Subject: Indoor toy quadcopter for next season

We supply toys to a large discount chain and would like you to design a small quadcopter with propeller guards. We expect to sell 100,000 a year. The chain reopens our price every autumn, so this has to be a cheap product, and every piece in it must earn its place. The handset is a separate order.

Children of eight and over will fly it indoors, over carpets with dust and hair. They will fly it into walls and furniture at about walking pace, 1 m/s. The guards should touch first, and they should survive. A rotor that is blocked by a curtain or a finger must not overheat its drive.

The shelf box leaves 180 x 180 x 45 mm for the aircraft. It should weigh no more than 60 g ready to fly, because it will hit people. We want seven minutes of flight on a charge. Our transport papers cover single 3.7 V lithium cells only. It charges from the micro USB cable that we pack. We will sell spare batteries, so changing one should take seconds and no tools.

Beginners let go of the sticks when they panic. The aircraft should then hold its height by itself. They also lose track of which way it is facing, so nose and tail must be easy to tell apart across a dim living room. One press on top switches it on or off, and off must stop the rotors even if the software has hung.

Propellers and guards will break. A parent should be able to replace either with a small screwdriver.

It is sold in Europe as a toy, so EN 71-1 and EN 62115 apply. How and where it is made is up to you.

**Design reasoning**

**What the brief asks of each rotor**

I design for a flying mass of 54 g, which is 13.5 g of thrust per rotor in a hover. The parts add up to 53.5 g: shells, lens and button 10.5, pack 16, motors 7.5, carriers 4.5, rotors 4, guards 4.5, feet and lamps 3.5, flight board and screws 3. The hard load cases are a corner hitting a wall at 1 m/s and a blocked rotor.

**Decisions**

1. **Rotors at the corners.** The axes stand 83 mm apart across and 78 mm along, with 66 mm propellers, so neighbouring discs clear each other by 12 mm. A plus layout in the same 180 mm box, with the same 40 mm from rotor axis to the guard's outside, would put the axes about 50 mm from the centre and 71 mm from each other, which leaves only 5 mm between discs. One diagonal pair turns clockwise and the other anticlockwise, so their torques cancel.

2. **Geared motors.** A hover takes about 1.08 mN m at 11,200 rpm. A 6 x 15 mm brushed motor gives 0.53 mN m per ampere, so direct drive would need 1.08 / 0.53 = 2.0 A. With a 1.2 ohm winding that is 5 W of heat in each small can. With 9 and 30 teeth the motor runs at 37,000 rpm on about 0.78 A and loses 0.7 W. A propeller small enough to suit direct drive loses as well, since halving the diameter doubles the ideal hover power.
   At 13,000 rpm the rotor needs 1.08 x (13 / 11.2)² = 1.5 mN m. The motor has 1.6 x (1 - 43.3 / 65) = 0.53 mN m left, or 1.8 at the rotor before friction. I estimate 17 to 19 g of thrust there, still to be tested.

3. **One carrier holds motor and rotor.** Module 0.3 puts the gear centres 5.85 mm apart, and they have to stay between 5.78 and 5.97 mm. The motor seat and both bush seats are therefore in one moulding of PA6-GF30, which bears the motor's heat and the bushes' oil. Crush ribs take up the tolerance of can and bushes. The 1.5 mm steel shaft runs in two sintered bushes. An E-clip under the lower bush takes the lift.

4. **Motors hang in the feet.** Each can reaches from z = 23 down to z = 8, so the foot that has to be there anyway covers the part below the body. Ledges 0.25 mm below the can stop it creeping down in hard landings. The feet are clear tinted PC from one mould, yellow in front and red behind, with a lamp in each. A yellow lens marks the nose.

5. **Guards as two side bumpers.** Each guard is a PP rail, 5 x 1.5 mm, on four struts. Four full rings, 72 mm across, would need about 905 mm of rail instead of 415, which adds 490 x 7.5 mm² x 0.9 g/cm³ = 3.3 g. The rail's top lies at z = 27.5, almost 7 mm below the blades at their tips, so a rail bent inward passes under them. The higher rail that the check below calls for loses that, and needs distance instead. One shape serves both sides.

6. **A battery that slides in from behind.** A cell fixed inside would save a case and a connector, but it rules out quick changes. The 20 x 30 x 10 mm cell sits in a welded case with its charger and micro USB socket. It holds 0.43 Ah; a 7 mm cell of 0.3 Ah would fly a 50 g aircraft for only about 6 minutes. The pack hangs to 2.2 mm above the floor, so a hard landing can knock it on the floor, which is to be tested. Flanges on the lid run on three lugs a side, and a sprung tongue in the lower shell drops 0.7 mm into the lid. A key on the lid stops a pack offered backwards. The pack's middle is 1.5 mm behind the rotor centre, so the heaviest group hardly upsets the balance.
   Full throttle draws 4 A. Two 3 A pins per pole carry 6 A.

7. **Flight electronics on one flat board.** It lies above the battery and carries controller, radio, motion sensor and barometer. Foam under the canopy shields the barometer from draughts, since it holds the height. The button toggles a latch that cuts the controller's supply, and pull-downs then turn all four motor gates off. The controller limits each motor to 1.5 A and stops all four after 0.2 s at that limit. That is 1.5² x 1.2 x 0.2 = 0.5 J, under 1 K averaged over a 1.9 g motor. If the firmware hangs, a motor stalled on a full 4.2 V cell turns 4.2² / 1.2 = 15 W into heat. A watchdog timer on the board therefore releases the button's latch when the controller's main loop hasn't answered for 0.2 s. By then the motor has taken 15 x 0.2 = 3 J, under 4 K by the same average.

8. **One plug per arm.** Two motor leads and two lamp leads, 0.5 mm thick, pass under the carrier's lobe and through slotted combs on both sides of the arm's window. They end in a keyed four-way plug.

**How the pieces are made at 100,000 a year**

- Shells, button, battery tray and lid: moulded ABS, mostly with 1 mm walls. Windows in the battery channel's ceiling let the core form the tops of the lugs, so the lower shell needs no slides there.
- Carriers, feet, guards, propellers, gears and lens: moulded too. The gear teeth are bevelled at the ends that meet first, so the wheel drops into mesh.
- Rotor shaft: cut from stainless wire, groove and knurl rolled, journal then ground to 1.46 mm.
- Boards: etched and reflowed. Foam pad and cell insulator: die-cut.
- Bought: motors, bushes, clips, cell, switch, barometer, thermistor, connectors, and 16 thread-forming screws of 1.2 mm in three lengths.

**Order of assembly**

1. Press pinions on the motors and shafts into the wheels.
2. Press bushes and motor into each carrier, drop in the wheel, clip its shaft and glue on the lamp board.
3. Set the four drives in the lower shell.
4. Screw down the flight board, lay the leads in their combs, plug them in and stand the button on its switch.
5. Glue lens and foam into the upper shell, lower it over the towers and drive four screws from below.
6. Push on guards and feet. One screw per pod clamps foot, guard and upper shell.
7. Fit the propellers by hand of rotation, one screw each.
8. Build the pack, weld its lid and slide it in.

For service, a propeller comes off with one screw. A guard comes off with two, and two feet come away with it. A drive needs propellers, feet, guards and canopy off first.

**Check against the brief**

- 180 x 180 x 45 mm: met as modelled, about 164 x 156 x 38 over rails and hubs. The new rail must clear the blades by as much as a blow bends it, 11 mm at 60 g and 2 mm per newton, which makes that about 174 x 169 x 38. The box has room for 14 mm, so how far the new guard gives is still to be checked.
- 60 g: met as modelled, 54 g by the parts sum. That leaves 6 g for heavier guards. The rotors may not carry all of that: at 60 g each needs 15 g of thrust to hover, out of 17 to 19 g at full throttle. Mass, climb and steering are still to be checked with the new guards.
- Seven minutes: met as modelled in a hover, by estimate. At 54 g and 9.9 W, 1.59 Wh lasts 1.59 x 0.8 / 9.9 x 60 = 7.7 minutes with a fifth left in the cell. Heavier guards eat into that: the target holds up to about 57.5 g, so they may add 3.5 g. At 60 g the time falls to 6.6 minutes and the target is missed, so the sum has to be done again with the new guards, and a flight timed, since climbing and steering take more than a hover.
- Single 3.7 V cell, micro USB: met.
- Guards touch first: met on a flat wall in level flight. At a corner the rail stands 3.6 mm outside the blades and 9 mm below their tops, so beyond about 20 degrees of tilt a blade touches first. Even in level flight a 1 m/s blow there bends the rail in by 5.2 x 2 = 10 mm, so the blades strike the wall after it. **Missed** for chair legs, which fit the 76 mm gap between the guards at nose and tail, and for a shelf edge at blade height, which passes over the rail. A face or finger can meet the blades there too, so the rail must rise 10 mm, close both gaps and stand far enough out not to bend into the blades.
- Guards survive 1 m/s: **missed at a corner**, by estimate. At 2 mm per newton the blow is 1 x √(500 x 0.054) = 5.2 N, and the guard takes a set from about 4 N. Stouter struts would cost flying time. They are needed all the same, and their section has to be worked out.
- Blocked rotor: to be tested. It relies on firmware that is not part of this work, and on the watchdog if that hangs.
- Dust and hair: to be tested. The gears are open at the top, and this weak spot isn't settled: each carrier needs a cover round the wheel's post, unless runs in carpet dust and hair show that the gears do without.
- Height hold, and telling nose from tail across a room: to be tested.
- Off without software: provided in the circuit, to be tested.
- Battery change without tools: met. The pull, estimated at 6 to 10 N, is to be tested.
- Propeller and guard replaced with a screwdriver: met.
- EN 71-1 and EN 62115: to be tested. The small pack that comes out without a tool goes to the test house first. If it counts as a small battery there, its latch must be changed to need two movements at once.
- Price: not costed.

The model that follows still lacks the new rail and struts. The rail holds up its release, since people could get hurt; the struts must be settled before the guard's mould is cut, and the new guards' mass before the pack's.

design.py (build123d, millimetres) builds the pieces and their assembly, and ends with product, the parts list, where each made piece names the folder of its shop programs. Its other words: bodies: what moves as one, the first standing still; joins: how the copies of a body hold; joints: a tree, each at 0 in the pose drawn; holds_by: the pair that keeps a setting, or hand, or load; flexible: thin and springy; stops: copies that meet at the end of a range; couples: gears, screws, belts and cables; followers: pushed along until they touch; cables: drawn only; order: each copy with the way it comes from, and how far; show: about six seconds of the product at work; set: formed after fitting; comes_out: pulls right out; limbs: a latch, tab or flap that bends as part of its piece; yearly: how many are made in a year; spec: the ratings, loads, sizes and flows of such a product; drives: what moves each axis; balances: it walks, flies, swims or balances; tolerances: datums, sizes and fits that matter, by piece. Part 1 of 2:

FILE: design.py
"""Guarded toy quadcopter with four geared brushed drives. The nose points to -y; its left side is +x."""

from functools import cache
from math import acos, atan2, copysign, cos, degrees, hypot, pi, radians, sin, tan

from build123d import *


# ---------------------------------------------------------------- rotor axes
ROTOR_X, ROTOR_Y = 41.5, 39
POD_ANGLE = 43  # each pod's own +x points outward along its arm
# name: side in x, side in y, hand (1 turns anticlockwise from above), angle of the blades
ROTORS = {
    "front left": (1, -1, -1, 76),
    "front right": (-1, -1, 1, 125),
    "rear right": (-1, 1, -1, 59),
    "rear left": (1, 1, 1, 132),
}

# ---------------------------------------------------------------- gearing and motor
MODULE, PRESSURE_ANGLE, PROFILE_SHIFT, DEDENDUM = 0.3, 20, 0.3, 1.45
BACKLASH, TOOTH_LEAD = 0.1, 0.3  # the backlash comes off the wheel, so that the pinion's tips keep a land of 0.1
PINION_TEETH, WHEEL_TEETH = 9, 30
RATIO = WHEEL_TEETH / PINION_TEETH
MOTOR_X = -MODULE * (PINION_TEETH + WHEEL_TEETH) / 2
MOTOR_D, MOTOR_LENGTH, MOTOR_TOP = 6, 15, 23
MOTOR_BOTTOM = MOTOR_TOP - MOTOR_LENGTH
MOTOR_SHAFT_D, MOTOR_SHAFT_OUT = 0.8, 4.5
PINION_BOTTOM, PINION_TOP = 24.2, 27.4
WHEEL_BOTTOM, WHEEL_TOP, WHEEL_WEB = 25.4, 27.2, 0.8
WHEEL_RIM_R, WHEEL_HUB_R, SPOKES, SPOKE_WIDTH = 3.2, 1.6, 4, 0.6
POST_D, POST_FLATS, POST_TOP, POST_ROOT_R, GATE_RELIEF = 2.9, 2.3, 35, 0.3, (1.1, 0.5)
SHAFT_D, SHAFT_TOP, SHAFT_TAIL, SHAFT_CHAMFER = 1.5, 31.8, 0.7, 0.2  # it runs up inside post and hub to just under the screw
KNURL = (24.6, WHEEL_TOP)  # it lies in the wheel and passes no bush
GROOVE_D, GROOVE_WIDTH, SHAFT_CLIP = 1.2, 0.35, (3, 0.3, 1)  # E-clip DIN 6799 1.2: across, thick, mouth
BUSH_D, BUSH_LENGTH, BUSH_PROUD = 3, 2, 0.1  # sintered bush 1.5 G7 x 3 x 2
END_PLAY, RUNNING_PLAY = 0.3, 0.04
JOURNAL_D, JOURNAL_TOP = SHAFT_D - RUNNING_PLAY, KNURL[0] - 0.2  # all of the shaft that passes the bushes is ground
PINION_PRESS, WHEEL_PRESS, MOTOR_PRESS, BUSH_PRESS = 0.05, 0.03, 0.07, 0.05  # on the diameter: gears on their shafts, motor and bushes between the carrier's ribs
MOTOR_BAND, BUSH_BAND, SEAT_POSITION = 0.05, 0.035, 0.1  # of the carrier's seats: size each way, and place from the upper bush's seat
GEAR_BAND = [-0.04, 0.025]  # of the bores of pinion and wheel, under and over
SEAT_RIBS, RIB_CREST, RIB_RELIEF = 6, 0.08, 0.1  # crush ribs: their crests yield before the wall round them does

# ---------------------------------------------------------------- screws and moulding
SCREW_D, SCREW_HEAD_D, SCREW_HEAD_H = 1.2, 2.3, 1  # thread-forming
SCREW_LENGTH, BOARD_SCREW_LENGTH, POD_SCREW_LENGTH = 4, 3.5, 5
PILOT_D, CLEAR_D, COUNTERBORE_D, BOSS_D = 0.95, 1.4, 2.7, 2.9
WALL, DRAFT, GAP, EDGE_R = 1, 1, 0.1, 0.4

# ---------------------------------------------------------------- body in plan (the half at +x)
NOSE_Y, NOSE_CORNER, CHEEK = -29.5, (7.3, -28.2), (13.1, -23.2)
WAIST_FRONT, WAIST_REAR = (15.8, -2.7), (17.2, 8.1)
TAIL_Y, TAIL_R = 12.9, 21  # where the rear arms' edges would meet, and the round between them
ARM_TIP, ARM_BLEND = 4.7, 3  # half width at the rotor axis, blend into the ring
RING_R, RING_BOTTOM, RING_TOP = 7.2, 16.4, 20.8
TAB_X, TAB_R = 8.4, 2
# Where the arms' edges run out inside the canopy and inside the chin
FRONT_ARM_ROOT, REAR_ARM_ROOT, CHIN_ROOT = ((8.8, -20.2), (13.3, 0.3)), (14.2, 0), (5.9, -18.2)

# ---------------------------------------------------------------- body in height
CROWN = 27.9
CROWN_FALL = [(0, 0), (8, 0.5), (16, 1.85), (24, 3.4), (32, 5), (40, 6.6), (48, 8.2), (56, 9.8)]  # x, fall
SPINE_FALL = [(-40, 7.6), (-30, 4.6), (-20, 2.1), (-10, 0.6), (0, 0), (10, 0.05), (20, 0.35), (30, 0.35), (40, 0.3), (50, 0.3), (60, 0.3)]  # y, fall
PANEL_Y, PANEL_RISE = -9, 1.6  # the centre panel lifts out of the canopy from here, by this angle
FRONT_DECK = [(16, -3, 24.5), (13, -23, 23.3), (34, -38, 21.3)]  # three points on the top of a front arm
REAR_DECK = [(11.4, 18.5, 26.5), (21.5, 16, 24.7), (30.5, 30, 22.9)]
SEAM_LOW, SEAM_HIGH, SEAM_X, SEAM_Y = 19.5, 23, (17, 34), (0, -32)  # the seam falls from the waist to the pods and the nose
BELLY, BELLY_X, BELLY_BLEND = 14.9, (14, 32.5), 12
CHIN = [  # height, rear corner's x, cheek, nose corner, y of the tip
    (9.9, 8.2, (8, -19), (6, -22.4), -23.4),
    (14.4, 12.7, (12.3, -20.8), (6.9, -26.4), -27.7),
    (19.4, 13.4, CHEEK, NOSE_CORNER, NOSE_Y),
]
# arm windows: two corners, centre and radius of the round end; at the lip, then at the mouth of the bevel
FRONT_WINDOW = ((22.6, -17.8), (22.2, -22.3), (30.7, -28.5), 1.2), ((19.3, -10.5), (16.2, -21), (30.7, -28.9), 2.8)
REAR_WINDOW = ((23.3, 21), (19, 23), (29.8, 29), 1.2), ((21.5, 16), (11.4, 18.5), (30, 29.3), 2.8)
WINDOW_DEPTH = 1.6
BODY_SCREWS = [(side * x, y) for x, y in ((17.2, -9), (17.2, 12.4)) for side in (1, -1)]
BODY_SCREW_SEAT, BODY_BOSS_TOP, BODY_PILOT_TOPS = 18.6, 19.6, (23.2, 24.6)

# ---------------------------------------------------------------- nose lens and button
LENS_HEIGHT, LENS_PROUD, LENS_WALL, LENS_X = 1.9, 0.4, 1.1, 12
BROW = 0.5  # the centre panel reaches this much further down over the lens than the cheeks do
LENS_SHELF_Y, LENS_PINS, LENS_PIN_D = -23.8, [(4.5, -25.6), (-4.5, -25.6)], 1.2
BUTTON_D, BUTTON_HOLE_D, BUTTON_PIP_D = 5.5, 5.9, 1.4
BUTTON_FLANGE_D, BUTTON_SEAT, BUTTON_RIBS, BUTTON_TRAVEL = 7.4, 26.3, 3, 0.25
BUTTON_PLAY = 0.3  # over the flange, so that no stack of tolerances holds the switch down
SWITCH_SIZE, PLUNGER_D, SWITCH_HEIGHT = (3.9, 2.9, 1.4), 1.6, 3.5  # tactile switch 3.9 x 2.9 x 3.5

# ---------------------------------------------------------------- motor carrier and foot
TOWER_R, TOWER_LOBE_R, TOWER_TOP, TOWER_BEVEL = 5.95, 4, 27.6, 0.5
TOWER_PAD, TOWER_PAD_WIDTH = 0.25, 7.4  # the raised panel on the tower's outer side
RIM_DIP = 0.6  # of the tower's rim, between that panel and the motor's lobe
GEAR_ROOM_R, PINION_ROOM_R = 4.9, 2.5  # they leave the rim 0.9 thick
CARRIER_BOTTOM, COLLAR_R, DECK_TOP = RING_BOTTOM + WALL, 6.3, MOTOR_TOP + WALL
MOTOR_SHOULDER_R = 2.1
TUBE_R, TUBE_BORE_R, TUBE_BOTTOM = 2.6, 1.15, 14.5
LOBE_BOTTOM = 18.9  # the leads pass under the lobe, on both sides of the motor
FIN_ANGLES, FIN_THICK, FIN_LEDGE = (0, 115, -115), 1.1, 0.3  # they carry the lamp board and pilot the foot
FOOT_TOP_R, FOOT_LOW_R, FOOT_LOW, FOOT_TIP_R, FOOT_ROUND, FOOT_WALL = 5.7, 3.55, 2.2, 1.7, 1.3, 1
FOOT_LOBE_X, FOOT_LOBE_R, FOOT_LOBE_BOTTOM = -6.15, 4.2, 5.2
FOOT_TAB_TOP, FOOT_TAB_H, FOOT_RIBS, FOOT_RIB_R, FOOT_RIB_TOP = 15, 1, 6, 2.1, 4.7
FOOT_WAY, FOOT_VENT_D = 4, 2.2  # between cone and lobe, and under the motor
LAMP_BOARD_D, LAMP_BOARD_FLAT, LAMP_BOARD_Z = 5.3, 2.3, 10.4
LEDGE_R, LEDGE_ANGLE, LEDGE_GAP = 2, 110, 0.25  # under the motor's tail

# ---------------------------------------------------------------- propeller
PROP_R, PROP_CORNER_R, CAMBER = 33, 8.3, 0.05
BLADE_THICK, BLADE_EDGE = 0.9, 0.6  # blunter than a knife edge so that the blade fills
# radius, then y and z of the leading and of the trailing edge
BLADE = [
    (0, 2.8, 35, -2.8, 35),
    (PROP_CORNER_R / 3, 3, 35.4, -2.9, 34.4),
    (PROP_CORNER_R * 2 / 3, 3, 35.7, -4.5, 33.2),
    (PROP_CORNER_R, 3, 35.8, -6.6, 31.9),
    (PROP_R + 1, 3, 36.4, -2.4, 34.6),
]
TIP_SWEEP, TIP_ROUNDS = 1.4, (3.8, 1.7)
HUB_R, HUB_CAP_R, HUB_CROWN_R, HUB_WAIST, HUB_TOP = 2.15, 2.4, 2, 36.2, 37.7
HUB_SEAT = 36.3  # under the screw's head

# ---------------------------------------------------------------- guard (the quarter at +x, +y)
RAIL_TOP, RAIL_HEIGHT, RAIL_THICK, RAIL_END_R = 27.5, 5, 1.5, 1.4
RAIL_STEP = [(76, 9), (81.2, 20.5)]
RAIL_BOW = [(80.9, 37), (79.7, 51), (76, 59.6), (69.5, 65.5), (54, 72.6), (38, 77)]
STRUTS = [((47.4, 34.6), (78.6, 14.8)), ((42.3, 46.2), (44.7, 75.2))]
STRUT_THICK, STRUT_BLEND = 1.3, 2
STRUT_LOW_R, STRUT_HIGH = 9, ((41, 34), 39)  # they rise from this radius round the pod to this circle
CLIP_THICK, CLIP_ARC, CLIP_HEIGHT, CLIP_BLEND, EYE_R = 1.6, (-44, 91), 3, 1.5, 2.4
HEEL_HALF = 3.4  # the eye's floor, which reaches in under the pod ring
RAIL_PAD = (0.3, 4)

# ---------------------------------------------------------------- battery pack
PACK_HALF, PACK_FRONT, PACK_BOTTOM, PACK_ROUND = 12.5, -15.5, 2.5, 2
PACK_REAR, PACK_RIM, PACK_WALL, LID_HALF, LID_LIP = 18.5, 18, 1.1, 13.4, 0.7
PACK_TOP = PACK_RIM + WALL
PACK_Y, PACK_LENGTH = (PACK_FRONT + PACK_REAR) / 2, PACK_REAR - PACK_FRONT
CELL, CELL_TERRACE, CELL_TAB, CELL_TAB_X = (20, 30, 10), 3, (2, 0.2), 7.5  # pouch cell 102030
CHARGE_BOARD, CHARGE_BOARD_Z, PACK_RIBS = (22.3, 31.4), 14.3, (-8, 11)  # the board leaves the cell 0.5 to swell
CHARGE_LAMP, LAMP_WINDOW_D, INSULATOR = (7.4, 11.6), 1.8, (20, 26, 0.2)
USB_OPENING, USB_SILL = 8.6, CHARGE_BOARD_Z + 0.4  # micro USB B plug 6.9 x 1.8
PIN_PITCH, PIN_SQUARE, PIN_DEPTH, SOCKET = 2.54, 0.64, 5.5, (10.2, 8.5, 2.5)  # 2.54 mm header and socket
PIN_XS = [k * PIN_PITCH for k in (1.5, 0.5, -0.5, -1.5)]  # two pins for plus, two for minus
LID_PEGS, PEG_PLAY = (-12.5, 11), 0.2  # the pegs stay clear of the board, so that the welding horn doesn't shake it
WELD_RIDGE = (0.5, 0.35)  # energy director on the tray's rim: base and height
BEAD_D, BEAD_LEG, BEAD_PADS = 2, 0.3, 1.5  # thermistor on the cell's shoulder
GRIP_RIBS, GRIP_PITCH = 3, 2
KEY = (5, 1.2, 0.8)  # on the lid's rear edge: it stops a pack that is offered the wrong way round
SLIDE_PLAY, LUGS, LUG_LENGTH, LUG_THICK = 0.2, (-10, 2, 14), 6.5, 1.3
LUG_RAMP, FLANGE_RAMP = (2.2, 0.8), (2.5, 0.45)  # lead-ins behind each lug and under the lid's flanges: long and high
CHANNEL_HALF, CHANNEL_TOP, CHANNEL_FRONT = LID_HALF + SLIDE_PLAY, PACK_TOP + SLIDE_PLAY, PACK_FRONT - GAP
WAIST_JOIN = (-4.2, 6.7)  # beyond these, a millimetre of steel fits between the channel's wall and the outer wall
WAIST_RELIEF = (0.35, 1.25)  # how deep the joined wall is cored from the channel, ahead of and behind the middle lug
LATCH_ROOT, LATCH_TIP, LATCH_WIDTH, LATCH_SLIT, LATCH_BITE = -2.5, 9.7, 12, 1, 0.7
LATCH_Y, LATCH_NOSE, LATCH_SWING = 8, 6, 4.5
LATCH_FLANKS = (60, 35)  # the one that holds, and the one that the pack climbs on its way in; it pulls free at 6 to 10 N
LATCH_BED, LATCH_BED_HALF = 0.5, 10.5  # the ceiling is this much thicker round the tongue's root

# ---------------------------------------------------------------- flight board
PCB = 0.8
BOARD_Z, BOARD_FRONT, BOARD_REAR, BOARD_CORNER = 22.3, -22.8, 15.5, 3.3
BOARD_HALF, BOARD_STEP = {-1: 11.2, 1: 12.4}, -4.2  # ahead of the step it is narrower, so that the leads drop clear of the canopy
BOARD_SCREWS = [(side * 7.4, y) for y in (-14.8, 13.3) for side in (1, -1)]
BOARD_RESTS, BOARD_REST_D = [(side * 8.8, -1) for side in (1, -1)], 2  # they take the push on the button
BOARD_HOLE_D, HEADER_Y, PIN_SLOT = 1.4, -18.6, (10, -8.8)
BAROMETER, BAROMETER_SIZE, FOAM = (-9, -0.9), (2, 2.5, 0.95), (4, 4, 2.8)
PIN_Z = CHARGE_BOARD_Z + PCB + SOCKET[2] / 2
ARM_SOCKET, ARM_PLUG, PLUG_PITCH, PLUG_PRESS = (4.3, 6.5, 1.4), (3.3, 5.4, 1.2), 1.2, 0.03  # JST ACH, four ways, mated from above
ARM_SOCKET_Y, ARM_SOCKET_IN = {-1: -9, 1: 7}, 0.6  # ahead and behind; from the board's edge to the mouth
WIRE_D, WIRE_HOLE_D, LEAD_Z, LEAD_BEND = 0.5, 0.5, 18.1, 1.6  # 30 AWG
# For the arms at +x, ahead of and behind the window: the way of a pair of leads from the pod inward. A comb holds it at the first point.
ARM_WAYS = {
    -1: ([(25.6, -29.1, LEAD_Z), (20, -24.8, LEAD_Z), (15.6, -19, 20.2), (13.6, -14.2, 21.4), (13.1, -12, 22)],
         [(30.4, -23.3, LEAD_Z), (24.4, -15.9, LEAD_Z), (20, -13.2, 19.5), (15.9, -12.3, 20.9), (14.5, -10.2, 21.6)]),
    1: ([(30, 24, LEAD_Z), (24.8, 18.6, LEAD_Z), (20.5, 16.6, 19.6), (15.7, 14.9, 21.4), (14.6, 9, 22.6)],
        [(24.4, 29.2, LEAD_Z), (18.6, 25.1, 18.6), (15.7, 22.3, 20.6), (13.6, 16, 21.8), (13.4, 11, 22.8)]),
}
COMB_THICK, COMB_REACH, COMB_TOP = 0.9, 2.4, 19.3

UP = (Align.CENTER, Align.CENTER, Align.MIN)
SLOPE = tan(radians(DRAFT))


# ================================================================ sketches and forms that several pieces use
def pod(side, end):
    """Where a pod stands: origin on the floor under the rotor axis."""
    angle = degrees(atan2(end * sin(radians(POD_ANGLE)), side * cos(radians(POD_ANGLE))))
    return Location((side * ROTOR_X, end * ROTOR_Y, 0), angle)


PODS = [pod(side, end) for side, end, _, _ in ROTORS.values()]


def in_pod(place, x, y=0, z=0):
    return (place * Pos(x, y, z)).position


def level(z):
    return Plane.XY.offset(z)


def outline(points, plane=Plane.XY):
    return Face(Wire.make_polygon([plane.from_local_coords(tuple(p)[:2]) for p in points]))


def both_sides(half):
    """A closed outline from its half at +x, which runs from front to rear."""
    return [*half, *((-x, y) for x, y in reversed(half) if x)]


def near(shapes, points, reach):
    return [s for s in shapes if any(hypot(s.center().X - p[0], s.center().Y - p[1]) < reach for p in map(tuple, points))]


def turned(*points):
    """A solid of revolution about z from (radius, height) points."""
    with BuildPart() as solid:
        revolve(outline(points, Plane.XZ), Axis.Z)
    return solid.part


def peg(d, root, tip, draft=DRAFT):
    """A boss or core pin, d across at the height root, drafted toward tip."""
    return turned((0, root), (d / 2, root), (d / 2 - abs(tip - root) * tan(radians(draft)), tip), (0, tip))


def pad(x0, x1, y0, y1, root, tip, draft=DRAFT):
    """A rib or pocket of these sizes at the height root, drafted toward tip."""
    lean = abs(tip - root) * tan(radians(draft))
    with BuildPart() as solid:
        loft([outline([(x0 + k, y0 + k), (x1 - k, y0 + k), (x1 - k, y1 - k), (x0 + k, y1 - k)], level(z)) for k, z in ((0, root), (lean, tip))], ruled=True)
    return solid.part


def drafted(sketch, root, tip, draft=DRAFT):
    """A sketch of lines and arcs, true to size at the height root and drafted toward tip."""
    with BuildPart() as solid:
        for face in sketch.faces():
            face = face if (face.normal_at().Z > 0) == (tip > root) else -face
            extrude(face.moved(Pos(0, 0, root)), abs(tip - root), taper=draft)
    return solid.part


def plane_through(points):
    a, b, c = map(Vector, points)
    normal = (b - a).cross(c - a).normalized()
    return Plane(a, z_dir=normal if normal.Z > 0 else -normal)


def height_on(plane, x, y):
    o, n = plane.origin, plane.z_dir
    return o.Z - (n.X * (x - o.X) + n.Y * (y - o.Y)) / n.Z


def figure_eight(big_r, lobe_x, lobe_r):
    with BuildSketch() as sketch:
        Circle(big_r)
        with Locations((lobe_x, 0)):
            Circle(lobe_r)
    return sketch.sketch


def arm_tips(end):
    """The front and the rear edge of the arm at +x, where they reach the rotor axis."""
    return [tuple(in_pod(pod(1, end), 0, y))[:2] for y in (-ARM_TIP, ARM_TIP)]


def frame_plan(half, ends, inset):
    """Body and arms with the pod rings, seen from above."""
    rings = [(side * ROTOR_X, end * ROTOR_Y) for side in (1, -1) for end in ends]
    with BuildSketch() as sketch:
        Polygon(*both_sides(half), align=None)
        if 1 in ends:
            fillet(near(sketch.vertices(), [(0, TAIL_Y)], 1), TAIL_R)
        with Locations(*rings):
            Circle(RING_R)
        fillet([v for v in near(sketch.vertices(), rings, RING_R + 1) if abs(v.X) < ROTOR_X + 3], ARM_BLEND)
        if inset:
            offset(amount=-inset, kind=Kind.INTERSECTION)
    return sketch.sketch


def nose_plan(cheek, corner, tip, rear, inset=0):
    """The faceted nose, closed by a straight line through the point rear."""
    with BuildSketch() as sketch:
        with BuildLine():
            Polyline(corner, cheek, rear, (-rear[0], rear[1]), (-cheek[0], cheek[1]), (-corner[0], corner[1]))
            ThreePointArc((-corner[0], corner[1]), (0, tip), corner)
        make_face()
        if inset:
            offset(amount=-inset, kind=Kind.INTERSECTION)
    return sketch.sketch


@cache
def under_canopy():
    """All that lies below the canopy's crowned surface."""
    across = [(-x, fall) for x, fall in reversed(CROWN_FALL[1:])] + CROWN_FALL
    with BuildPart() as solid:
        for y, droop in SPINE_FALL:
            with BuildSketch(Plane.XZ.offset(-y)):
                with BuildLine():
                    crown = Spline([(x, CROWN - droop - fall) for x, fall in across])
                    Polyline(crown @ 1, (across[-1][0], 0), (across[0][0], 0), crown @ 0)
                make_face()
        loft()
    return solid.part


def under_seam(lift=0):
    """All that lies below the seam between the shells."""
    far = 2 * ROTOR_X
    with BuildPart() as solid:
        loft([outline([(-x, y), (x, y), (x, far), (-x, far)], level(z + lift)) for x, y, z in zip(SEAM_X, SEAM_Y, (SEAM_HIGH, SEAM_LOW))], ruled=True)
        Box(2 * far, 2 * far, SEAM_LOW + lift, align=UP)
    return solid.part


def nose_seam(lift=0):
    """The plane of the seam at the nose."""
    return plane_through([(0, SEAM_Y[0], SEAM_HIGH + lift), (1, SEAM_Y[0], SEAM_HIGH + lift), (0, SEAM_Y[1], SEAM_LOW + lift)])


def window_face(a, b, centre, r, height):
    """Two corners and a round end; height(x, y) lifts it onto a plane."""
    def touch(p, way):
        angle = atan2(p[1] - centre[1], p[0] - centre[0]) + way * acos(r / hypot(p[0] - centre[0], p[1] - centre[1]))
        return centre[0] + r * cos(angle), centre[1] + r * sin(angle)

    away = atan2(2 * centre[1] - a[1] - b[1], 2 * centre[0] - a[0] - b[0])
    apex = centre[0] + r * cos(away), centre[1] + r * sin(away)
    p = [Vector(x, y, height(x, y)) for x, y in (a, b, touch(b, 1), apex, touch(a, -1))]
    return Face(Wire([Edge.make_line(p[0], p[1]), Edge.make_line(p[1], p[2]), Edge.make_three_point_arc(*p[2:]), Edge.make_line(p[4], p[0])]))


def windows():
    rear = tuple((b, a, centre, r) for a, b, centre, r in REAR_WINDOW)
    return [(FRONT_WINDOW, plane_through(FRONT_DECK)), (rear, plane_through(REAR_DECK))]


def window_plans(grow):
    """The four windows at their lips."""
    with BuildSketch() as sketch:
        for (lip, _), _ in windows():
            face = window_face(*lip, lambda x, y: 0)
            add(face if face.normal_at().Z > 0 else -face)
        if grow:
            offset(amount=grow, kind=Kind.INTERSECTION)
        mirror(about=Plane.YZ)
    return sketch.sketch


def window_bevels(sink):
    """The four bevels, from just inside the lip to just above the arm."""
    with BuildPart() as solid:
        for (lip, mouth), deck in windows():
            faces = []
            for t in (-0.15, 1.25):
                points = [tuple(u + (v - u) * t for u, v in zip(p, q)) for p, q in zip(lip[:3], mouth[:3])]
                faces.append(window_face(*points, lip[3] + (mouth[3] - lip[3]) * t, lambda x, y: height_on(deck, x, y) + (t - 1) * WINDOW_DEPTH - sink))
            loft(faces, ruled=True)
        mirror(about=Plane.YZ)
    return solid.part


def rim_of(solid, way):
    """The edges where a body's side walls meet its top (way 1) or its underside (way -1)."""
    walls = [edge for face in solid.faces() if abs(face.normal_at().Z) < 0.1 for edge in face.edges()]
    return ShapeList(edge for face in solid.faces() if way * face.normal_at().Z > 0.7 for edge in face.edges() if edge in walls)


@cache
def upper_form(inset):
    """The upper shell's outer body, or that body less inset all round."""
    root, top = SEAM_LOW - 1, CROWN + 1
    canopy = under_canopy().moved(Pos(0, 0, -inset))
    fore, aft = FRONT_ARM_ROOT
    front = [(0, fore[1]), fore, *arm_tips(-1), aft, (0, aft[1])]
    with BuildSketch() as roof:
        add(frame_plan([(0, 0), REAR_ARM_ROOT, WAIST_REAR, *arm_tips(1), (0, TAIL_Y)], (1,), 0))
        add(nose_plan(CHEEK, NOSE_CORNER, NOSE_Y, WAIST_REAR))
        if inset:
            offset(amount=-inset, kind=Kind.INTERSECTION)
    walls = drafted(roof.sketch, root, top)
    with BuildPart() as panel:
        add(canopy.rotate(Axis((0, PANEL_Y, CROWN), (1, 0, 0)), -PANEL_RISE))
        add(pad(-NOSE_CORNER[0] + inset, NOSE_CORNER[0] - inset, 2 * NOSE_Y, PANEL_Y + 4, root, top), mode=Mode.INTERSECT)
        add(walls, mode=Mode.INTERSECT)
        fillet(rim_of(panel.part, 1).sort_by(Axis.Y)[0], EDGE_R)
    with BuildPart() as roofs:
        add(canopy)
        if not inset:
            Box(4 * ROTOR_X, 4 * ROTOR_Y, RING_TOP, align=UP)
        add(walls, mode=Mode.INTERSECT)
        if not inset:
            fillet(rim_of(roofs.part, 1), EDGE_R)
            add(panel.part)
    with BuildPart() as arms:
        with Locations((0, -ROTOR_Y, 0)):
            Box(2 * ROTOR_X, 2 * ROTOR_Y, top, align=(Align.MIN, Align.CENTER, Align.MIN))
        split(bisect_by=plane_through(FRONT_DECK).offset(-inset), keep=Keep.BOTTOM)
        mirror(about=Plane.YZ)
        Box(4 * ROTOR_X, 4 * ROTOR_Y, RING_TOP - inset, align=UP)
        add(drafted(frame_plan(front, (-1,), inset), root, top), mode=Mode.INTERSECT)
        if not inset:
            fillet(rim_of(arms.part, 1).filter_by(lambda e: abs(e.center().X) > CHEEK[0] and e.length > 2 * RING_R), EDGE_R)
    with BuildPart() as form:
        add(roofs.part)
        add(arms.part)
        add(window_bevels(1.1 * inset), mode=Mode.SUBTRACT)
        extrude(window_plans(inset), top, dir=(0, 0, 1), mode=Mode.SUBTRACT)
        if inset:
            with Locations(*PODS):
                Cylinder(RING_R - WALL + inset, top, align=UP, mode=Mode.SUBTRACT)
    return form.part


@cache
def lower_form(inset):
    """The lower shell's outer body, or that body less inset all round."""
    top, far = SEAM_HIGH + 1, 2 * ROTOR_X
    half = [(0, CHIN_ROOT[1]), CHIN_ROOT, *arm_tips(-1), WAIST_FRONT, WAIST_REAR, *arm_tips(1), (0, TAIL_Y)]
    keel = [(BELLY_X[0], BELLY), (BELLY_X[1], RING_BOTTOM), (far, RING_BOTTOM), (far, 2 * top)]
    with BuildPart() as form:
        add(drafted(frame_plan(half, (-1, 1), inset - 3 * SLOPE), top, BELLY - 1))
        with BuildSketch(Plane.XZ) as section:
            Polygon(*[(x, z + inset) for x, z in both_sides(keel)], align=None)
            fillet(section.vertices().filter_by(lambda v: abs(v.X) < ROTOR_X), BELLY_BLEND)
        extrude(amount=far, both=True, mode=Mode.INTERSECT)
        if not inset:
            fillet(rim_of(form.part, -1).filter_by(lambda e: e.length > 2 * RING_R), 1.5 * EDGE_R)
        plans = [nose_plan(cheek, corner, tip, (x, CHANNEL_FRONT + 3), inset * lean).moved(Pos(0, 0, z)) for (z, x, cheek, corner, tip), lean in zip(CHIN, (1.6, 1.2, 1.05))]
        loft(plans)
        add(drafted(plans[-1], 0, top - CHIN[-1][0], -0.6))
        split(bisect_by=level(CHIN[0][0] + inset), keep=Keep.TOP)
        add(pad(-CHANNEL_HALF - 1.15 * inset, CHANNEL_HALF + 1.15 * inset, CHANNEL_FRONT - inset, far, CHANNEL_TOP + inset, 0, -DRAFT), mode=Mode.SUBTRACT)
        add(drafted(window_plans(inset + 0.2), BELLY - 1, top + 1), mode=Mode.SUBTRACT)
    return form.part


def lens_notch(grow=0):
    """The opening in the upper shell's nose, widening downward; the brow hangs over its middle."""
    with BuildPart() as brow:
        add(pad(-NOSE_CORNER[0] + grow, NOSE_CORNER[0] - grow, 4 * NOSE_Y, 0, SEAM_HIGH + 3, SEAM_LOW, 3))
        split(bisect_by=nose_seam(LENS_HEIGHT + grow), keep=Keep.TOP)
    with BuildPart() as solid:
        add(pad(-LENS_X - 0.6 - grow, LENS_X + 0.6 + grow, 3 * NOSE_Y, CHEEK[1] + 1.2, SEAM_LOW - 1, CROWN, 5))
        split(bisect_by=nose_seam(LENS_HEIGHT + BROW + grow), keep=Keep.BOTTOM)
        add(brow.part, mode=Mode.SUBTRACT)
    return solid.part


def teeth(count, shift, thinned=0):
    """Involute spur teeth; the first one points along +x."""
    pitch_r, angle = MODULE * count / 2, radians(PRESSURE_ANGLE)
    base_r, tip_r, root_r = pitch_r * cos(angle), pitch_r + MODULE * (1 + shift), pitch_r - MODULE * (DEDENDUM - shift)
    involute = lambda a: tan(a) - a
    thick = MODULE * (pi / 2 + 2 * shift * tan(angle)) - thinned
    half = lambda r: thick / 2 / pitch_r + involute(angle) - involute(acos(min(base_r / r, 1)))
    low = max(base_r, root_r + 0.1)
    with BuildSketch() as sketch:
        with BuildLine():
            for k in range(count):
                at = lambda r, way, n=k: (r * cos(2 * pi * n / count + way * half(r)), r * sin(2 * pi * n / count + way * half(r)))
                for way in (-1, 1):
                    Line(at(root_r, way), at(low, way))
                    ThreePointArc(at(low, way), at((low + tip_r) / 2, way), at(tip_r, way))
                Line(at(tip_r, -1), at(tip_r, 1))
                Line(at(root_r, 1), at(root_r, -1, k + 1))
        make_face()
    return sketch.sketch


def tooth_lead(count, shift, end, way):
    """The ring that bevels a gear's teeth at the face end; the gear lies toward way."""
    tip_r = MODULE * (count / 2 + 1 + shift)
    return turned((tip_r - 2 * TOOTH_LEAD, end - way * TOOTH_LEAD / 2), (tip_r + 1, end - way * TOOTH_LEAD / 2), (tip_r + 1, end + way * TOOTH_LEAD * 4 / 3), (tip_r + TOOTH_LEAD / 2, end + way * TOOTH_LEAD * 4 / 3))


def post(play=0):
    """The wheel's post, round over the steel shaft and with two flats above it, or with play its socket in the propeller."""
    x, low = POST_FLATS / 2 + play, SHAFT_TOP + 5 * play
    with BuildPart() as stalk:
        add(peg(POST_D + 2 * play, WHEEL_TOP, POST_TOP, 0.55))
        for side in (1, -1):
            flat = [(x + 0.5, low), (x + 0.03, low + 0.6), (x, POST_TOP + GAP), (x + 0.5, POST_TOP + GAP)]
            extrude(outline([(side * u, z) for u, z in flat], Plane.XZ), POST_D, both=True, mode=Mode.SUBTRACT)
    return stalk.part


def ribbed_seat(d, press, mouth, floor):
    """The room for a can or bush of diameter d: a clear bore with crush ribs, whose crests take the press and have a lead-in."""
    crest, bore, way = (d - press) / 2, d / 2 + RIB_RELIEF, copysign(1, floor - mouth)
    apex = crest - RIB_CREST / 2
    with BuildPart() as room:
        with BuildSketch(level(mouth - way * GAP)):
            Circle(bore)
            with PolarLocations(apex, SEAT_RIBS, 180 / SEAT_RIBS):
                Polygon((0, 0), (0.5, -0.5), (0.5, 0.5), align=None, mode=Mode.SUBTRACT)
        extrude(amount=floor - mouth + way * GAP)
        add(turned((0, mouth - way * GAP), (bore + 0.1, mouth - way * GAP), (crest, mouth + way * 0.4), (crest, floor), (0, floor)))
    return room.part


# ================================================================ body
@cache
def make_upper_shell():
    with BuildSketch() as tab:
        SlotCenterPoint(((TAB_X + TOWER_R) / 2, 0), (TAB_X, 0), 2 * TAB_R)
    with BuildPart() as shell:
        add(upper_form(0))
        with Locations(*PODS):  # tabs over the guards' eyes
            add(drafted(tab.sketch, SEAM_LOW - 0.2, RING_TOP - 0.2, 5))
        add(upper_form(WALL), mode=Mode.SUBTRACT)
        add(under_seam(), mode=Mode.SUBTRACT)
        add(lens_notch(), mode=Mode.SUBTRACT)
        add(upper_bosses())
        add(upper_pilots(), mode=Mode.SUBTRACT)
        with Locations(*PODS):  # the towers stand through these
            add(drafted(figure_eight(TOWER_R + GAP, MOTOR_X, TOWER_LOBE_R + GAP), SEAM_LOW - 1, SEAM_HIGH + 1, 0), mode=Mode.SUBTRACT)
            add(tower_pad(GAP, SEAM_HIGH), mode=Mode.SUBTRACT)
        r, collar = BUTTON_HOLE_D / 2, BUTTON_SEAT + BUTTON_PLAY  # the lead-in finds the button as the canopy comes down
        add(turned((0, collar - GAP), (r + 0.4, collar - GAP), (r, collar + 0.3), (r, CROWN + 1), (0, CROWN + 1)), mode=Mode.SUBTRACT)
    return shell.part


def upper_bosses():
    """Screw bosses, lens pins and the button's collar."""
    with BuildPart() as lens_posts:
        with Locations(*LENS_PINS):
            add(peg(2 * LENS_PIN_D, CROWN, SEAM_LOW, 0.5))
        split(bisect_by=nose_seam(LENS_HEIGHT), keep=Keep.TOP)
        with Locations(*LENS_PINS):
            r, tip = LENS_PIN_D / 2, height_on(nose_seam(0.3), *LENS_PINS[0])
            add(turned((0, SEAM_HIGH), (r, SEAM_HIGH), (r, tip + 0.3), (r - 0.2, tip), (0, tip)))
    with BuildPart() as bosses:
        with Locations(*BODY_SCREWS):
            add(peg(BOSS_D + 0.2, CROWN, BODY_BOSS_TOP, 0.55))
        add(peg(BUTTON_HOLE_D + 2 * WALL, CROWN, BUTTON_SEAT + BUTTON_PLAY))
        add(lens_posts.part)
        add(upper_form(WALL / 2), mode=Mode.INTERSECT)
        with Locations(*[place * Pos(TAB_X, 0) for place in PODS]):
            add(peg(BOSS_D, SEAM_LOW + 0.3, RING_BOTTOM, 0.55))
    return bosses.part


def upper_pilots():
    with BuildPart() as pins:
        for pair, top in zip((BODY_SCREWS[:2], BODY_SCREWS[2:]), BODY_PILOT_TOPS):
            with Locations(*pair):
                add(peg(PILOT_D, BODY_BOSS_TOP - 0.1, top, 0.5))
        with Locations(*[place * Pos(TAB_X, 0) for place in PODS]):
            add(peg(PILOT_D, RING_BOTTOM - 0.1, FOOT_TAB_TOP - FOOT_TAB_H + POD_SCREW_LENGTH + 0.6, 0.5))
    return pins.part


def waist_relief(root, tip):
    """Wedges that keep the joined wall at the waist evenly thick, over or under the middle lugs."""
    (front, rear), (shallow, deep) = (LUGS[1] + way * (LUG_LENGTH / 2 + 0.4) for way in (-1, 1)), WAIST_RELIEF
    with BuildSketch() as plan:
        Polygon((LID_HALF, front), (CHANNEL_HALF + shallow, front), (CHANNEL_HALF + deep, rear), (LID_HALF, rear), align=None)
        mirror(about=Plane.YZ)
    return drafted(plan.sketch, root, tip, 3)


def waist_pockets():
    return waist_relief(BELLY - GAP, PACK_RIM - GAP - LUG_THICK)


def lug_windows():
    """Openings in the channel's ceiling through which the core forms the tops of the rail lugs and their ramps."""
    top, (run, fall) = PACK_RIM - GAP, LUG_RAMP
    with BuildPart() as steel:
        for y in LUGS:
            front, rear = y - LUG_LENGTH / 2, y + LUG_LENGTH / 2
            add(pad(PACK_HALF - 0.3, CHANNEL_HALF + 0.25, front - 0.4, rear + 0.4, CHANNEL_TOP + WALL + 0.5, top - fall, 3))
            under = [(front - 1, top), (rear - run, top), (rear + run / 2, top - 1.5 * fall), (front - 1, top - 1.5 * fall)]
            extrude(outline(under, Plane.YZ), 2 * CHANNEL_HALF, both=True, mode=Mode.SUBTRACT)
        mirror(about=Plane.YZ)
        add(waist_relief(CHANNEL_TOP + WALL + 0.5, top))
    return steel.part


def combs():
    """A slotted rib on each side of each arm's window grips a pair of leads well below the seam."""
    with BuildPart() as comb:
        add(pad(-COMB_THICK / 2, COMB_THICK / 2, -COMB_REACH, COMB_REACH, COMB_TOP, BELLY, -0.55))
        add(pad(-COMB_THICK, COMB_THICK, -WIRE_D - 0.04, WIRE_D + 0.04, COMB_TOP + GAP, LEAD_Z - WIRE_D), mode=Mode.SUBTRACT)
    with BuildPart() as ribs:
        for (x, y, _), (u, v, _), *_ in (way for ways in ARM_WAYS.values() for way in ways):
            with Locations(Location((x, y, 0), degrees(atan2(v - y, u - x)))):
                add(comb.part)
        mirror(about=Plane.YZ)
        add(lower_form(WALL / 2), mode=Mode.INTERSECT)
    return ribs.part


def pin_slot():
    """The way of the power pins through the channel's front wall and ceiling."""
    return pad(-PIN_SLOT[0] / 2, PIN_SLOT[0] / 2, CHANNEL_FRONT - 2, PIN_SLOT[1], CHANNEL_TOP + WALL + 0.5, PIN_Z - 1, 3)


def key_notch():
    """Room for the lid's key at the channel's mouth."""
    half = KEY[0] / 2 + 2 * SLIDE_PLAY
    return pad(-half, half, PACK_REAR - KEY[1] - 2 * SLIDE_PLAY, PACK_REAR + 2, PACK_TOP, CHANNEL_TOP + WALL + GAP, 3)


def counterbores():
    with BuildPart() as pins:
        with Locations(*BODY_SCREWS):
            add(peg(COUNTERBORE_D + 0.2, BELLY - 1, BODY_SCREW_SEAT))
    return pins.part


@cache
def make_lower_shell():
    ceiling = CHANNEL_TOP + WALL
    with BuildPart() as shell:
        add(lower_form(0))
        add(lower_form(WALL), mode=Mode.SUBTRACT)
        add(under_seam(), mode=Mode.INTERSECT)
        with BuildPart() as towers:
            with Locations(*BODY_SCREWS):
                add(peg(COUNTERBORE_D + 2 * WALL + 0.1, BELLY, BODY_BOSS_TOP))
            for x, y in BODY_SCREWS:  # webs to the channel's wall
                add(pad(*sorted((x, copysign(CHANNEL_HALF + WALL / 2, x))), y - 1.4, y + 1.4, BELLY, BODY_BOSS_TOP))
            for side in (1, -1):  # at the waist the channel's wall and the outer wall are one
                add(pad(*sorted((side * (CHANNEL_HALF + WALL / 2), side * WAIST_REAR[0])), *WAIST_JOIN, BELLY, ceiling))
            add(lower_form(WALL / 2), mode=Mode.INTERSECT)
        add(counterbores(), mode=Mode.SUBTRACT)
        add(combs())
        bed = [(PIN_SLOT[1] - 2, ceiling - 0.1), (PIN_SLOT[1], ceiling + LATCH_BED), (LATCH_ROOT + 1, ceiling + LATCH_BED), (LATCH_TIP + 1, ceiling - 0.1)]
        with BuildPart():  # the tongue and the ceiling round it taper from its root
            extrude(outline(bed, Plane.YZ), CHANNEL_HALF, both=True)
            add(pad(-LATCH_BED_HALF - 1, LATCH_BED_HALF + 1, PACK_FRONT, PACK_REAR, ceiling - 0.2, BOARD_Z, 45), mode=Mode.INTERSECT)
        with Locations(*BOARD_SCREWS):
            add(peg(BOSS_D, ceiling - 0.2, BOARD_Z))
            add(peg(PILOT_D, BOARD_Z + 0.1, CHANNEL_TOP - 0.1, 0.5), mode=Mode.SUBTRACT)
        with Locations(*BOARD_RESTS):
            add(peg(BOARD_REST_D, ceiling - 0.2, BOARD_Z))
        with Locations(*BODY_SCREWS):
            Cylinder(CLEAR_D / 2, CROWN, align=UP, mode=Mode.SUBTRACT)
        with Locations(*PODS):  # seat of the carrier, opening for foot and motor, hollow for the tab's boss
            add(drafted(figure_eight(COLLAR_R + GAP / 2, MOTOR_X, TOWER_LOBE_R + GAP), CARRIER_BOTTOM, SEAM_HIGH, 0), mode=Mode.SUBTRACT)
            add(drafted(figure_eight(FOOT_TOP_R + GAP, FOOT_LOBE_X, FOOT_LOBE_R - FOOT_WALL + 0.2), BELLY, CARRIER_BOTTOM + 1, 0), mode=Mode.SUBTRACT)
            add(peg(BOSS_D + 0.2, BELLY, SEAM_HIGH, 0.5).moved(Pos(TAB_X, 0)), mode=Mode.SUBTRACT)
        for y in LUGS:  # rails of the battery
            for side in (1, -1):
                x0, x1 = sorted((side * (PACK_HALF + SLIDE_PLAY), side * (CHANNEL_HALF + WALL / 2)))
                add(pad(x0, x1, y - LUG_LENGTH / 2, y + LUG_LENGTH / 2, PACK_RIM - GAP, PACK_RIM - GAP - LUG_THICK, 0.55))
        add(lug_windows(), mode=Mode.SUBTRACT)
        add(waist_pockets(), mode=Mode.SUBTRACT)
        add(pin_slot(), mode=Mode.SUBTRACT)
        add(key_notch(), mode=Mode.SUBTRACT)
        with BuildSketch(level(CHANNEL_TOP - 0.5)):  # the detent's tongue
            with Locations((0, LATCH_ROOT)):
                Rectangle(LATCH_WIDTH + 2 * LATCH_SLIT, LATCH_TIP - LATCH_ROOT + LATCH_SLIT, align=(Align.CENTER, Align.MIN))
                Rectangle(LATCH_WIDTH, LATCH_TIP - LATCH_ROOT, align=(Align.CENTER, Align.MIN), mode=Mode.SUBTRACT)
        extrude(amount=WALL + LATCH_BED + 0.6, mode=Mode.SUBTRACT)
        add(detent(0))
    return shell.part


def detent(play):
    """The tongue's nose, or with play its dimple in the lid."""
    low, high = PACK_TOP - LATCH_BITE - play, CHANNEL_TOP + 0.02
    corners = [(LATCH_Y + way * (0.2 + play + (z - low) / tan(radians(flank))), z) for way, flank in zip((-1, 1), LATCH_FLANKS) for z in (low, high)[::way]]
    with BuildPart() as nose:
        extrude(outline(corners, Plane.YZ), LATCH_NOSE / 2 + (2 * SLIDE_PLAY if play else 0), both=True)
    return nose.part


@cache
def make_nose_lens():
    with BuildPart() as lens:
        add(drafted(nose_plan(CHEEK, NOSE_CORNER, NOSE_Y, (CHEEK[0], 0), -LENS_PROUD - 0.4), SEAM_LOW - 1, CROWN, 8))
        with BuildPart(mode=Mode.SUBTRACT):  # hollow under the shelf
            add(drafted(nose_plan(CHEEK, NOSE_CORNER, NOSE_Y, (CHEEK[0], 0), LENS_WALL - LENS_PROUD - 0.2), SEAM_LOW - 1, CROWN, 6))
            split(bisect_by=nose_seam(LENS_HEIGHT - LENS_WALL), keep=Keep.BOTTOM)
        add(lens_notch(-GAP), mode=Mode.INTERSECT)
        split(bisect_by=nose_seam(), keep=Keep.TOP)
        with Locations((0, LENS_SHELF_Y, 0)):
            Box(2 * LENS_X - 5, 10, CROWN, align=(Align.CENTER, Align.MIN, Align.MIN), mode=Mode.SUBTRACT)
        with Locations(*LENS_PINS):
            Cylinder((LENS_PIN_D + GAP) / 2, CROWN, align=UP, mode=Mode.SUBTRACT)
    return lens.part


@cache
def make_power_button():
    r, under, seat = BUTTON_D / 2, BUTTON_SEAT - WALL, BOARD_Z + PCB + SWITCH_HEIGHT
    with BuildPart() as button:  # flange
        revolve(outline([
            (0, seat), (r - WALL - 0.05, seat), (r - WALL, under),
            (BUTTON_FLANGE_D / 2, under), (BUTTON_FLANGE_D / 2 - 0.02, BUTTON_SEAT), (r, BUTTON_SEAT), (r - 0.03, CROWN - 0.2), (r - 0.25, CROWN),
            (r - 0.9, CROWN), (r - 1.1, CROWN - 0.2), (BUTTON_PIP_D / 2 + 0.2, CROWN - 0.2), (BUTTON_PIP_D / 2, CROWN + 0.05), (0, CROWN + 0.05)], Plane.XZ), Axis.Z)
        bore = (PLUNGER_D + GAP) / 2  # between these ribs it stands on the switch's plunger until the canopy is on
        with BuildPart(mode=Mode.PRIVATE) as rib:
            extrude(outline([(bore, seat + GAP), (bore, under + 0.3), (bore + 0.3, under), (r - WALL / 2, under), (r - WALL / 2, seat + GAP)], Plane.XZ), 0.45, both=True)
        with PolarLocations(0, BUTTON_RIBS):
            add(rib.part)
    return button.part


# ================================================================ drive, in the pod's frame
def carrier_pocket():
    """The room between bearing tube and tower, cored from below."""
    with BuildPart() as room:
        add(peg(2 * (TOWER_R - WALL) - 0.04, CARRIER_BOTTOM - 1, MOTOR_TOP))
        add(peg(2 * TOWER_LOBE_R + 0.1, MOTOR_TOP + 0.1, TUBE_BOTTOM).moved(Pos(MOTOR_X, 0)), mode=Mode.SUBTRACT)
    return room.part


def tower_pad(grow, top):
    r, root = TOWER_R + TOWER_PAD + grow, SEAM_LOW - 0.2
    with BuildPart() as panel:
        add(turned((0, root), (r, root), (r - (top - root) * SLOPE / 2, top - 2 * TOWER_BEVEL), (r - 0.9 * TOWER_BEVEL, top), (0, top)))
        add(pad(1, 2 * TOWER_R, -TOWER_PAD_WIDTH / 2 - grow, TOWER_PAD_WIDTH / 2 + grow, SEAM_LOW - 1, top + 1), mode=Mode.INTERSECT)
    return panel.part


def foot_radius(z):
    """Of the foot's cone, outside."""
    return FOOT_LOW_R + (FOOT_TOP_R - FOOT_LOW_R) * min((z - FOOT_LOW) / (FOOT_TAB_TOP - FOOT_LOW), 1)


def fin(seat):
    """A web from the bearing tube to the tower. Below, its outer edge follows the foot, and a ledge at the radius seat takes the lamp board."""
    tip, ledge, ceiling = LAMP_BOARD_Z - 0.2, LAMP_BOARD_Z + PCB, MOTOR_TOP + GAP
    inside = lambda z: foot_radius(z) - FOOT_WALL - 1.5 * GAP
    edge = [(seat + 0.15, tip), (inside(tip), tip), (inside(FOOT_TAB_TOP), FOOT_TAB_TOP), (inside(FOOT_TAB_TOP) + 0.03, CARRIER_BOTTOM + 0.3), (TOWER_R - WALL / 2, CARRIER_BOTTOM + 0.3),
            (TOWER_R - WALL / 2, ceiling), (seat - FIN_LEDGE - 0.12, ceiling), (seat - FIN_LEDGE, ledge), (seat, ledge), (seat, LAMP_BOARD_Z)]
    with BuildPart() as web:
        extrude(outline(edge, Plane.XZ), FIN_THICK, both=True)
        add(pad(0, 2 * TOWER_R, -FIN_THICK / 2, FIN_THICK / 2, ceiling + GAP, tip - GAP, 0.55), mode=Mode.INTERSECT)
    return web.part

@cache
def make_motor_carrier():
    seat, lean, rim = BUSH_LENGTH - BUSH_PROUD, (TOWER_TOP - SEAM_LOW) * SLOPE / 2, TOWER_TOP - RIM_DIP
    with BuildPart() as carrier:
        add(turned((0, CARRIER_BOTTOM), (COLLAR_R, CARRIER_BOTTOM), (COLLAR_R - 0.04, SEAM_LOW), (TOWER_R, SEAM_LOW), (TOWER_R - lean - 0.02, rim), (0, rim)))
        add(tower_pad(0, TOWER_TOP))
        with Locations((MOTOR_X, 0)):
            add(turned((0, LOBE_BOTTOM), (TOWER_LOBE_R, LOBE_BOTTOM), (TOWER_LOBE_R - lean - 0.02, TOWER_TOP - 1.4), (TOWER_LOBE_R - TOWER_BEVEL, TOWER_TOP), (0, TOWER_TOP)))
        add(carrier_pocket(), mode=Mode.SUBTRACT)  # pocket, way of the leads, bearing tube and seats
        add(pad(-3 * TOWER_R, -1.7, -TOWER_LOBE_R, TOWER_LOBE_R, CARRIER_BOTTOM - 1, LOBE_BOTTOM), mode=Mode.SUBTRACT)
        add(peg(2 * TUBE_R, MOTOR_TOP + 0.1, TUBE_BOTTOM, 0.55))
        for angle in FIN_ANGLES:
            add(fin(LAMP_BOARD_D / 2 + 0.03 if angle else LAMP_BOARD_FLAT + 0.03), rotation=(0, 0, angle))
        add(peg(2 * GEAR_ROOM_R + 0.08, TOWER_TOP + 0.1, DECK_TOP, 0.5), mode=Mode.SUBTRACT)
        with Locations((MOTOR_X, 0)):
            add(peg(2 * PINION_ROOM_R + 0.1, TOWER_TOP + 0.1, DECK_TOP), mode=Mode.SUBTRACT)
            add(peg(2 * MOTOR_SHOULDER_R, DECK_TOP + 0.1, MOTOR_TOP - 0.1), mode=Mode.SUBTRACT)
            add(ribbed_seat(MOTOR_D, MOTOR_PRESS, LOBE_BOTTOM, MOTOR_TOP), mode=Mode.SUBTRACT)  # for the 6 mm can
        add(ribbed_seat(BUSH_D, BUSH_PRESS, TUBE_BOTTOM, TUBE_BOTTOM + seat), mode=Mode.SUBTRACT)
        add(ribbed_seat(BUSH_D, BUSH_PRESS, DECK_TOP, DECK_TOP - seat), mode=Mode.SUBTRACT)
        add(peg(2 * TUBE_BORE_R + 0.15, TUBE_BOTTOM, DECK_TOP, 0.55), mode=Mode.SUBTRACT)
    return carrier.part


@cache
def make_gear_wheel():
    hub_bottom, web, r = DECK_TOP + BUSH_PROUD, WHEEL_TOP - WHEEL_WEB, (SHAFT_D - WHEEL_PRESS) / 2
    with BuildPart() as wheel:
        extrude(teeth(WHEEL_TEETH, -PROFILE_SHIFT, BACKLASH).moved(Pos(0, 0, WHEEL_BOTTOM)), WHEEL_TOP - WHEEL_BOTTOM, dir=(0, 0, 1))
        add(tooth_lead(WHEEL_TEETH, -PROFILE_SHIFT, WHEEL_BOTTOM, 1), mode=Mode.SUBTRACT)
        with BuildSketch(level(WHEEL_BOTTOM)):  # pockets between the spokes
            Circle(WHEEL_RIM_R)
            with PolarLocations(0, SPOKES):
                Rectangle(2 * WHEEL_RIM_R, SPOKE_WIDTH, align=(Align.MIN, Align.CENTER), mode=Mode.SUBTRACT)
        extrude(amount=web - WHEEL_BOTTOM, mode=Mode.SUBTRACT)
        add(peg(2 * WHEEL_HUB_R, web + 0.1, hub_bottom))
        add(post())
        fillet(wheel.edges().filter_by(GeomType.CIRCLE).filter_by(lambda e: abs(e.radius - POST_D / 2) < 0.001), POST_ROOT_R)
        add(turned((0, hub_bottom), (r + 0.2, hub_bottom), (r, hub_bottom + 0.3), (r, SHAFT_TOP), (0, SHAFT_TOP)), mode=Mode.SUBTRACT)
        add(peg(PILOT_D, POST_TOP + 0.1, SHAFT_TOP - 0.1, 0.5), mode=Mode.SUBTRACT)
    return wheel.part


@cache
def make_pinion():
    r = (MOTOR_SHAFT_D - PINION_PRESS) / 2
    with BuildPart() as pinion:
        extrude(teeth(PINION_TEETH, PROFILE_SHIFT).moved(Pos(0, 0, PINION_BOTTOM)), PINION_TOP - PINION_BOTTOM, dir=(0, 0, 1))
        add(tooth_lead(PINION_TEETH, PROFILE_SHIFT, PINION_TOP, -1), mode=Mode.SUBTRACT)
        add(turned((0, PINION_BOTTOM), (r + 0.15, PINION_BOTTOM), (r, PINION_BOTTOM + 0.3), (r, PINION_TOP - 0.3), (r + 0.15, PINION_TOP), (0, PINION_TOP)), mode=Mode.SUBTRACT)
    return pinion.part


GROOVE_TOP = TUBE_BOTTOM - BUSH_PROUD - END_PLAY + GROOVE_WIDTH - SHAFT_CLIP[1]
GROOVE_BOTTOM = GROOVE_TOP - GROOVE_WIDTH
SHAFT_BOTTOM = GROOVE_BOTTOM - SHAFT_TAIL
SHAFT_PROFILE = [
    (0, SHAFT_BOTTOM), (SHAFT_D / 2 - SHAFT_CHAMFER, SHAFT_BOTTOM), (SHAFT_D / 2, SHAFT_BOTTOM + SHAFT_CHAMFER),
    (SHAFT_D / 2, SHAFT_TOP - SHAFT_CHAMFER), (SHAFT_D / 2 - SHAFT_CHAMFER, SHAFT_TOP), (0, SHAFT_TOP),
]


@cache
def make_rotor_shaft():
    with BuildPart() as shaft:
        revolve(outline(SHAFT_PROFILE, Plane.XZ), Axis.Z)
        add(turned((JOURNAL_D / 2, SHAFT_BOTTOM), (SHAFT_D, SHAFT_BOTTOM), (SHAFT_D, JOURNAL_TOP), (JOURNAL_D / 2, JOURNAL_TOP)), mode=Mode.SUBTRACT)
        add(turned((GROOVE_D / 2, GROOVE_BOTTOM), (SHAFT_D, GROOVE_BOTTOM), (SHAFT_D, GROOVE_TOP), (GROOVE_D / 2, GROOVE_TOP)), mode=Mode.SUBTRACT)
    return shaft.part


def blade_edges(radius):
    """Leading and trailing edge of the anticlockwise blade at a station; negative radii are the other blade."""
    _, y0, z0, y1, z1 = next(row for row in BLADE if row[0] == abs(radius))
    return (Vector(radius, y0, z0), Vector(radius, y1, z1)) if radius >= 0 else (Vector(radius, -y1, z1), Vector(radius, -y0, z0))


def camber_point(radius):
    a, b = blade_edges(radius)
    return (a + b) / 2 + Vector(0, 0, CAMBER * (a - b).length * min(0.4 + 0.6 * abs(radius) / PROP_CORNER_R, 1))


def blade_section(radius):
    (a, b), middle = blade_edges(radius), camber_point(radius)
    edge, thick = Vector(0, 0, BLADE_EDGE / 2), Vector(0, 0, BLADE_THICK / 2 * (a - b).length / (a.Y - b.Y))
    return Face(Wire([Edge.make_three_point_arc(a + edge, middle + thick, b + edge), Edge.make_line(b + edge, b - edge),
                      Edge.make_three_point_arc(b - edge, middle - thick, a - edge), Edge.make_line(a - edge, a + edge)]))


ROOT_STATIONS = [-row[0] for row in BLADE[-2:0:-1]] + [row[0] for row in BLADE[:-1]]
OUTER_STATIONS = [[way * row[0] for row in BLADE[-2:]] for way in (1, -1)]


@cache
def make_propeller_ccw():
    with BuildSketch() as tip:  # swept and rounded tips
        lead, trail = BLADE[-1][1] + 0.1, BLADE[-1][3] - 0.2
        corners = [(PROP_R - TIP_SWEEP, lead), (PROP_R + 0.4, trail)]
        Polygon((0, -12), (PROP_R - 8, -12), (PROP_R - 8, trail - 1.45), corners[1], corners[0], (0, lead), align=None)
        for corner, r in zip(corners, TIP_ROUNDS):
            fillet(near(tip.vertices(), [corner], 0.1), r)
        add(tip.sketch.rotate(Axis.Z, 180))
    with BuildPart() as prop:
        loft([blade_section(r) for r in ROOT_STATIONS])
        for stations in OUTER_STATIONS:
            loft([blade_section(r) for r in stations], ruled=True)
        extrude(tip.sketch, HUB_TOP + 1, dir=(0, 0, 1), mode=Mode.INTERSECT)
        blade, bottom = BLADE[0][2], WHEEL_TOP + POST_ROOT_R
        with BuildSketch(Plane.XZ):
            with BuildLine():
                Polyline((HUB_CROWN_R, HUB_TOP), (0, HUB_TOP), (0, bottom), (HUB_R - 0.02, bottom), (HUB_R + 0.06, blade), (HUB_CAP_R, blade), (HUB_CAP_R - 0.02, HUB_WAIST))
                TangentArc((HUB_CAP_R - 0.02, HUB_WAIST), (HUB_CROWN_R, HUB_TOP), tangent=(-SLOPE, 1))
            make_face()
        revolve(axis=Axis.Z)
        add(post(RUNNING_PLAY), mode=Mode.SUBTRACT)
        half, reach = GATE_RELIEF[0] / 2, POST_D / 2 - GAP  # the hub seats on the post's end, clear of its gate
        add(pad(-half, half, -reach, reach, POST_TOP - GAP, POST_TOP + GATE_RELIEF[1]), mode=Mode.SUBTRACT)
        add(peg(COUNTERBORE_D, HUB_TOP + 0.1, HUB_SEAT), mode=Mode.SUBTRACT)
        Cylinder(CLEAR_D / 2, HUB_TOP, align=UP, mode=Mode.SUBTRACT)
    return prop.part


@cache
def make_propeller_cw():
    with BuildPart() as prop:
        add(make_propeller_ccw())
        mirror(about=Plane.XZ, mode=Mode.REPLACE)
    return prop.part


# ================================================================ foot and guard
def foot_form(inset):
    """Cone, tip and motor lobe, or the room inside them."""
    top, lobe_top, r = CARRIER_BOTTOM + inset, RING_BOTTOM + inset, FOOT_TIP_R - inset
    with BuildPart() as form:
        with BuildSketch(Plane.XZ) as cone:
            with BuildLine():
                Polyline((r, FOOT_TIP_R), (r + 0.05, FOOT_LOW + inset), (FOOT_LOW_R - inset, FOOT_LOW + inset), (FOOT_TOP_R - inset, FOOT_TAB_TOP), (FOOT_TOP_R - inset, top), (0, top), (0, inset))
                RadiusArc((0, inset), (r, FOOT_TIP_R), -r)
            make_face()
            fillet(near(cone.vertices(), [(FOOT_LOW_R - inset, FOOT_LOW + inset)], 0.01), FOOT_ROUND - inset)
        revolve(axis=Axis.Z)
        with BuildSketch(mode=Mode.PRIVATE) as lobe:  # toward the cone it is centred on the motor, whose tail hangs free
            SlotCenterPoint(((FOOT_LOBE_X + MOTOR_X) / 2, 0), (MOTOR_X, 0), 2 * (FOOT_LOBE_R + 0.1 - inset))
        with BuildPart():
            add(drafted(lobe.sketch, lobe_top, FOOT_LOBE_BOTTOM + inset, 0.55))
            fillet(edges().group_by(Axis.Z)[0], FOOT_ROUND - inset)
        if inset:  # the motor's leads pass from the lobe into the cone
            add(pad(FOOT_LOBE_X, 0, -FOOT_WAY / 2, FOOT_WAY / 2, lobe_top, FOOT_LOBE_BOTTOM + inset, 0.55))
    return form.part
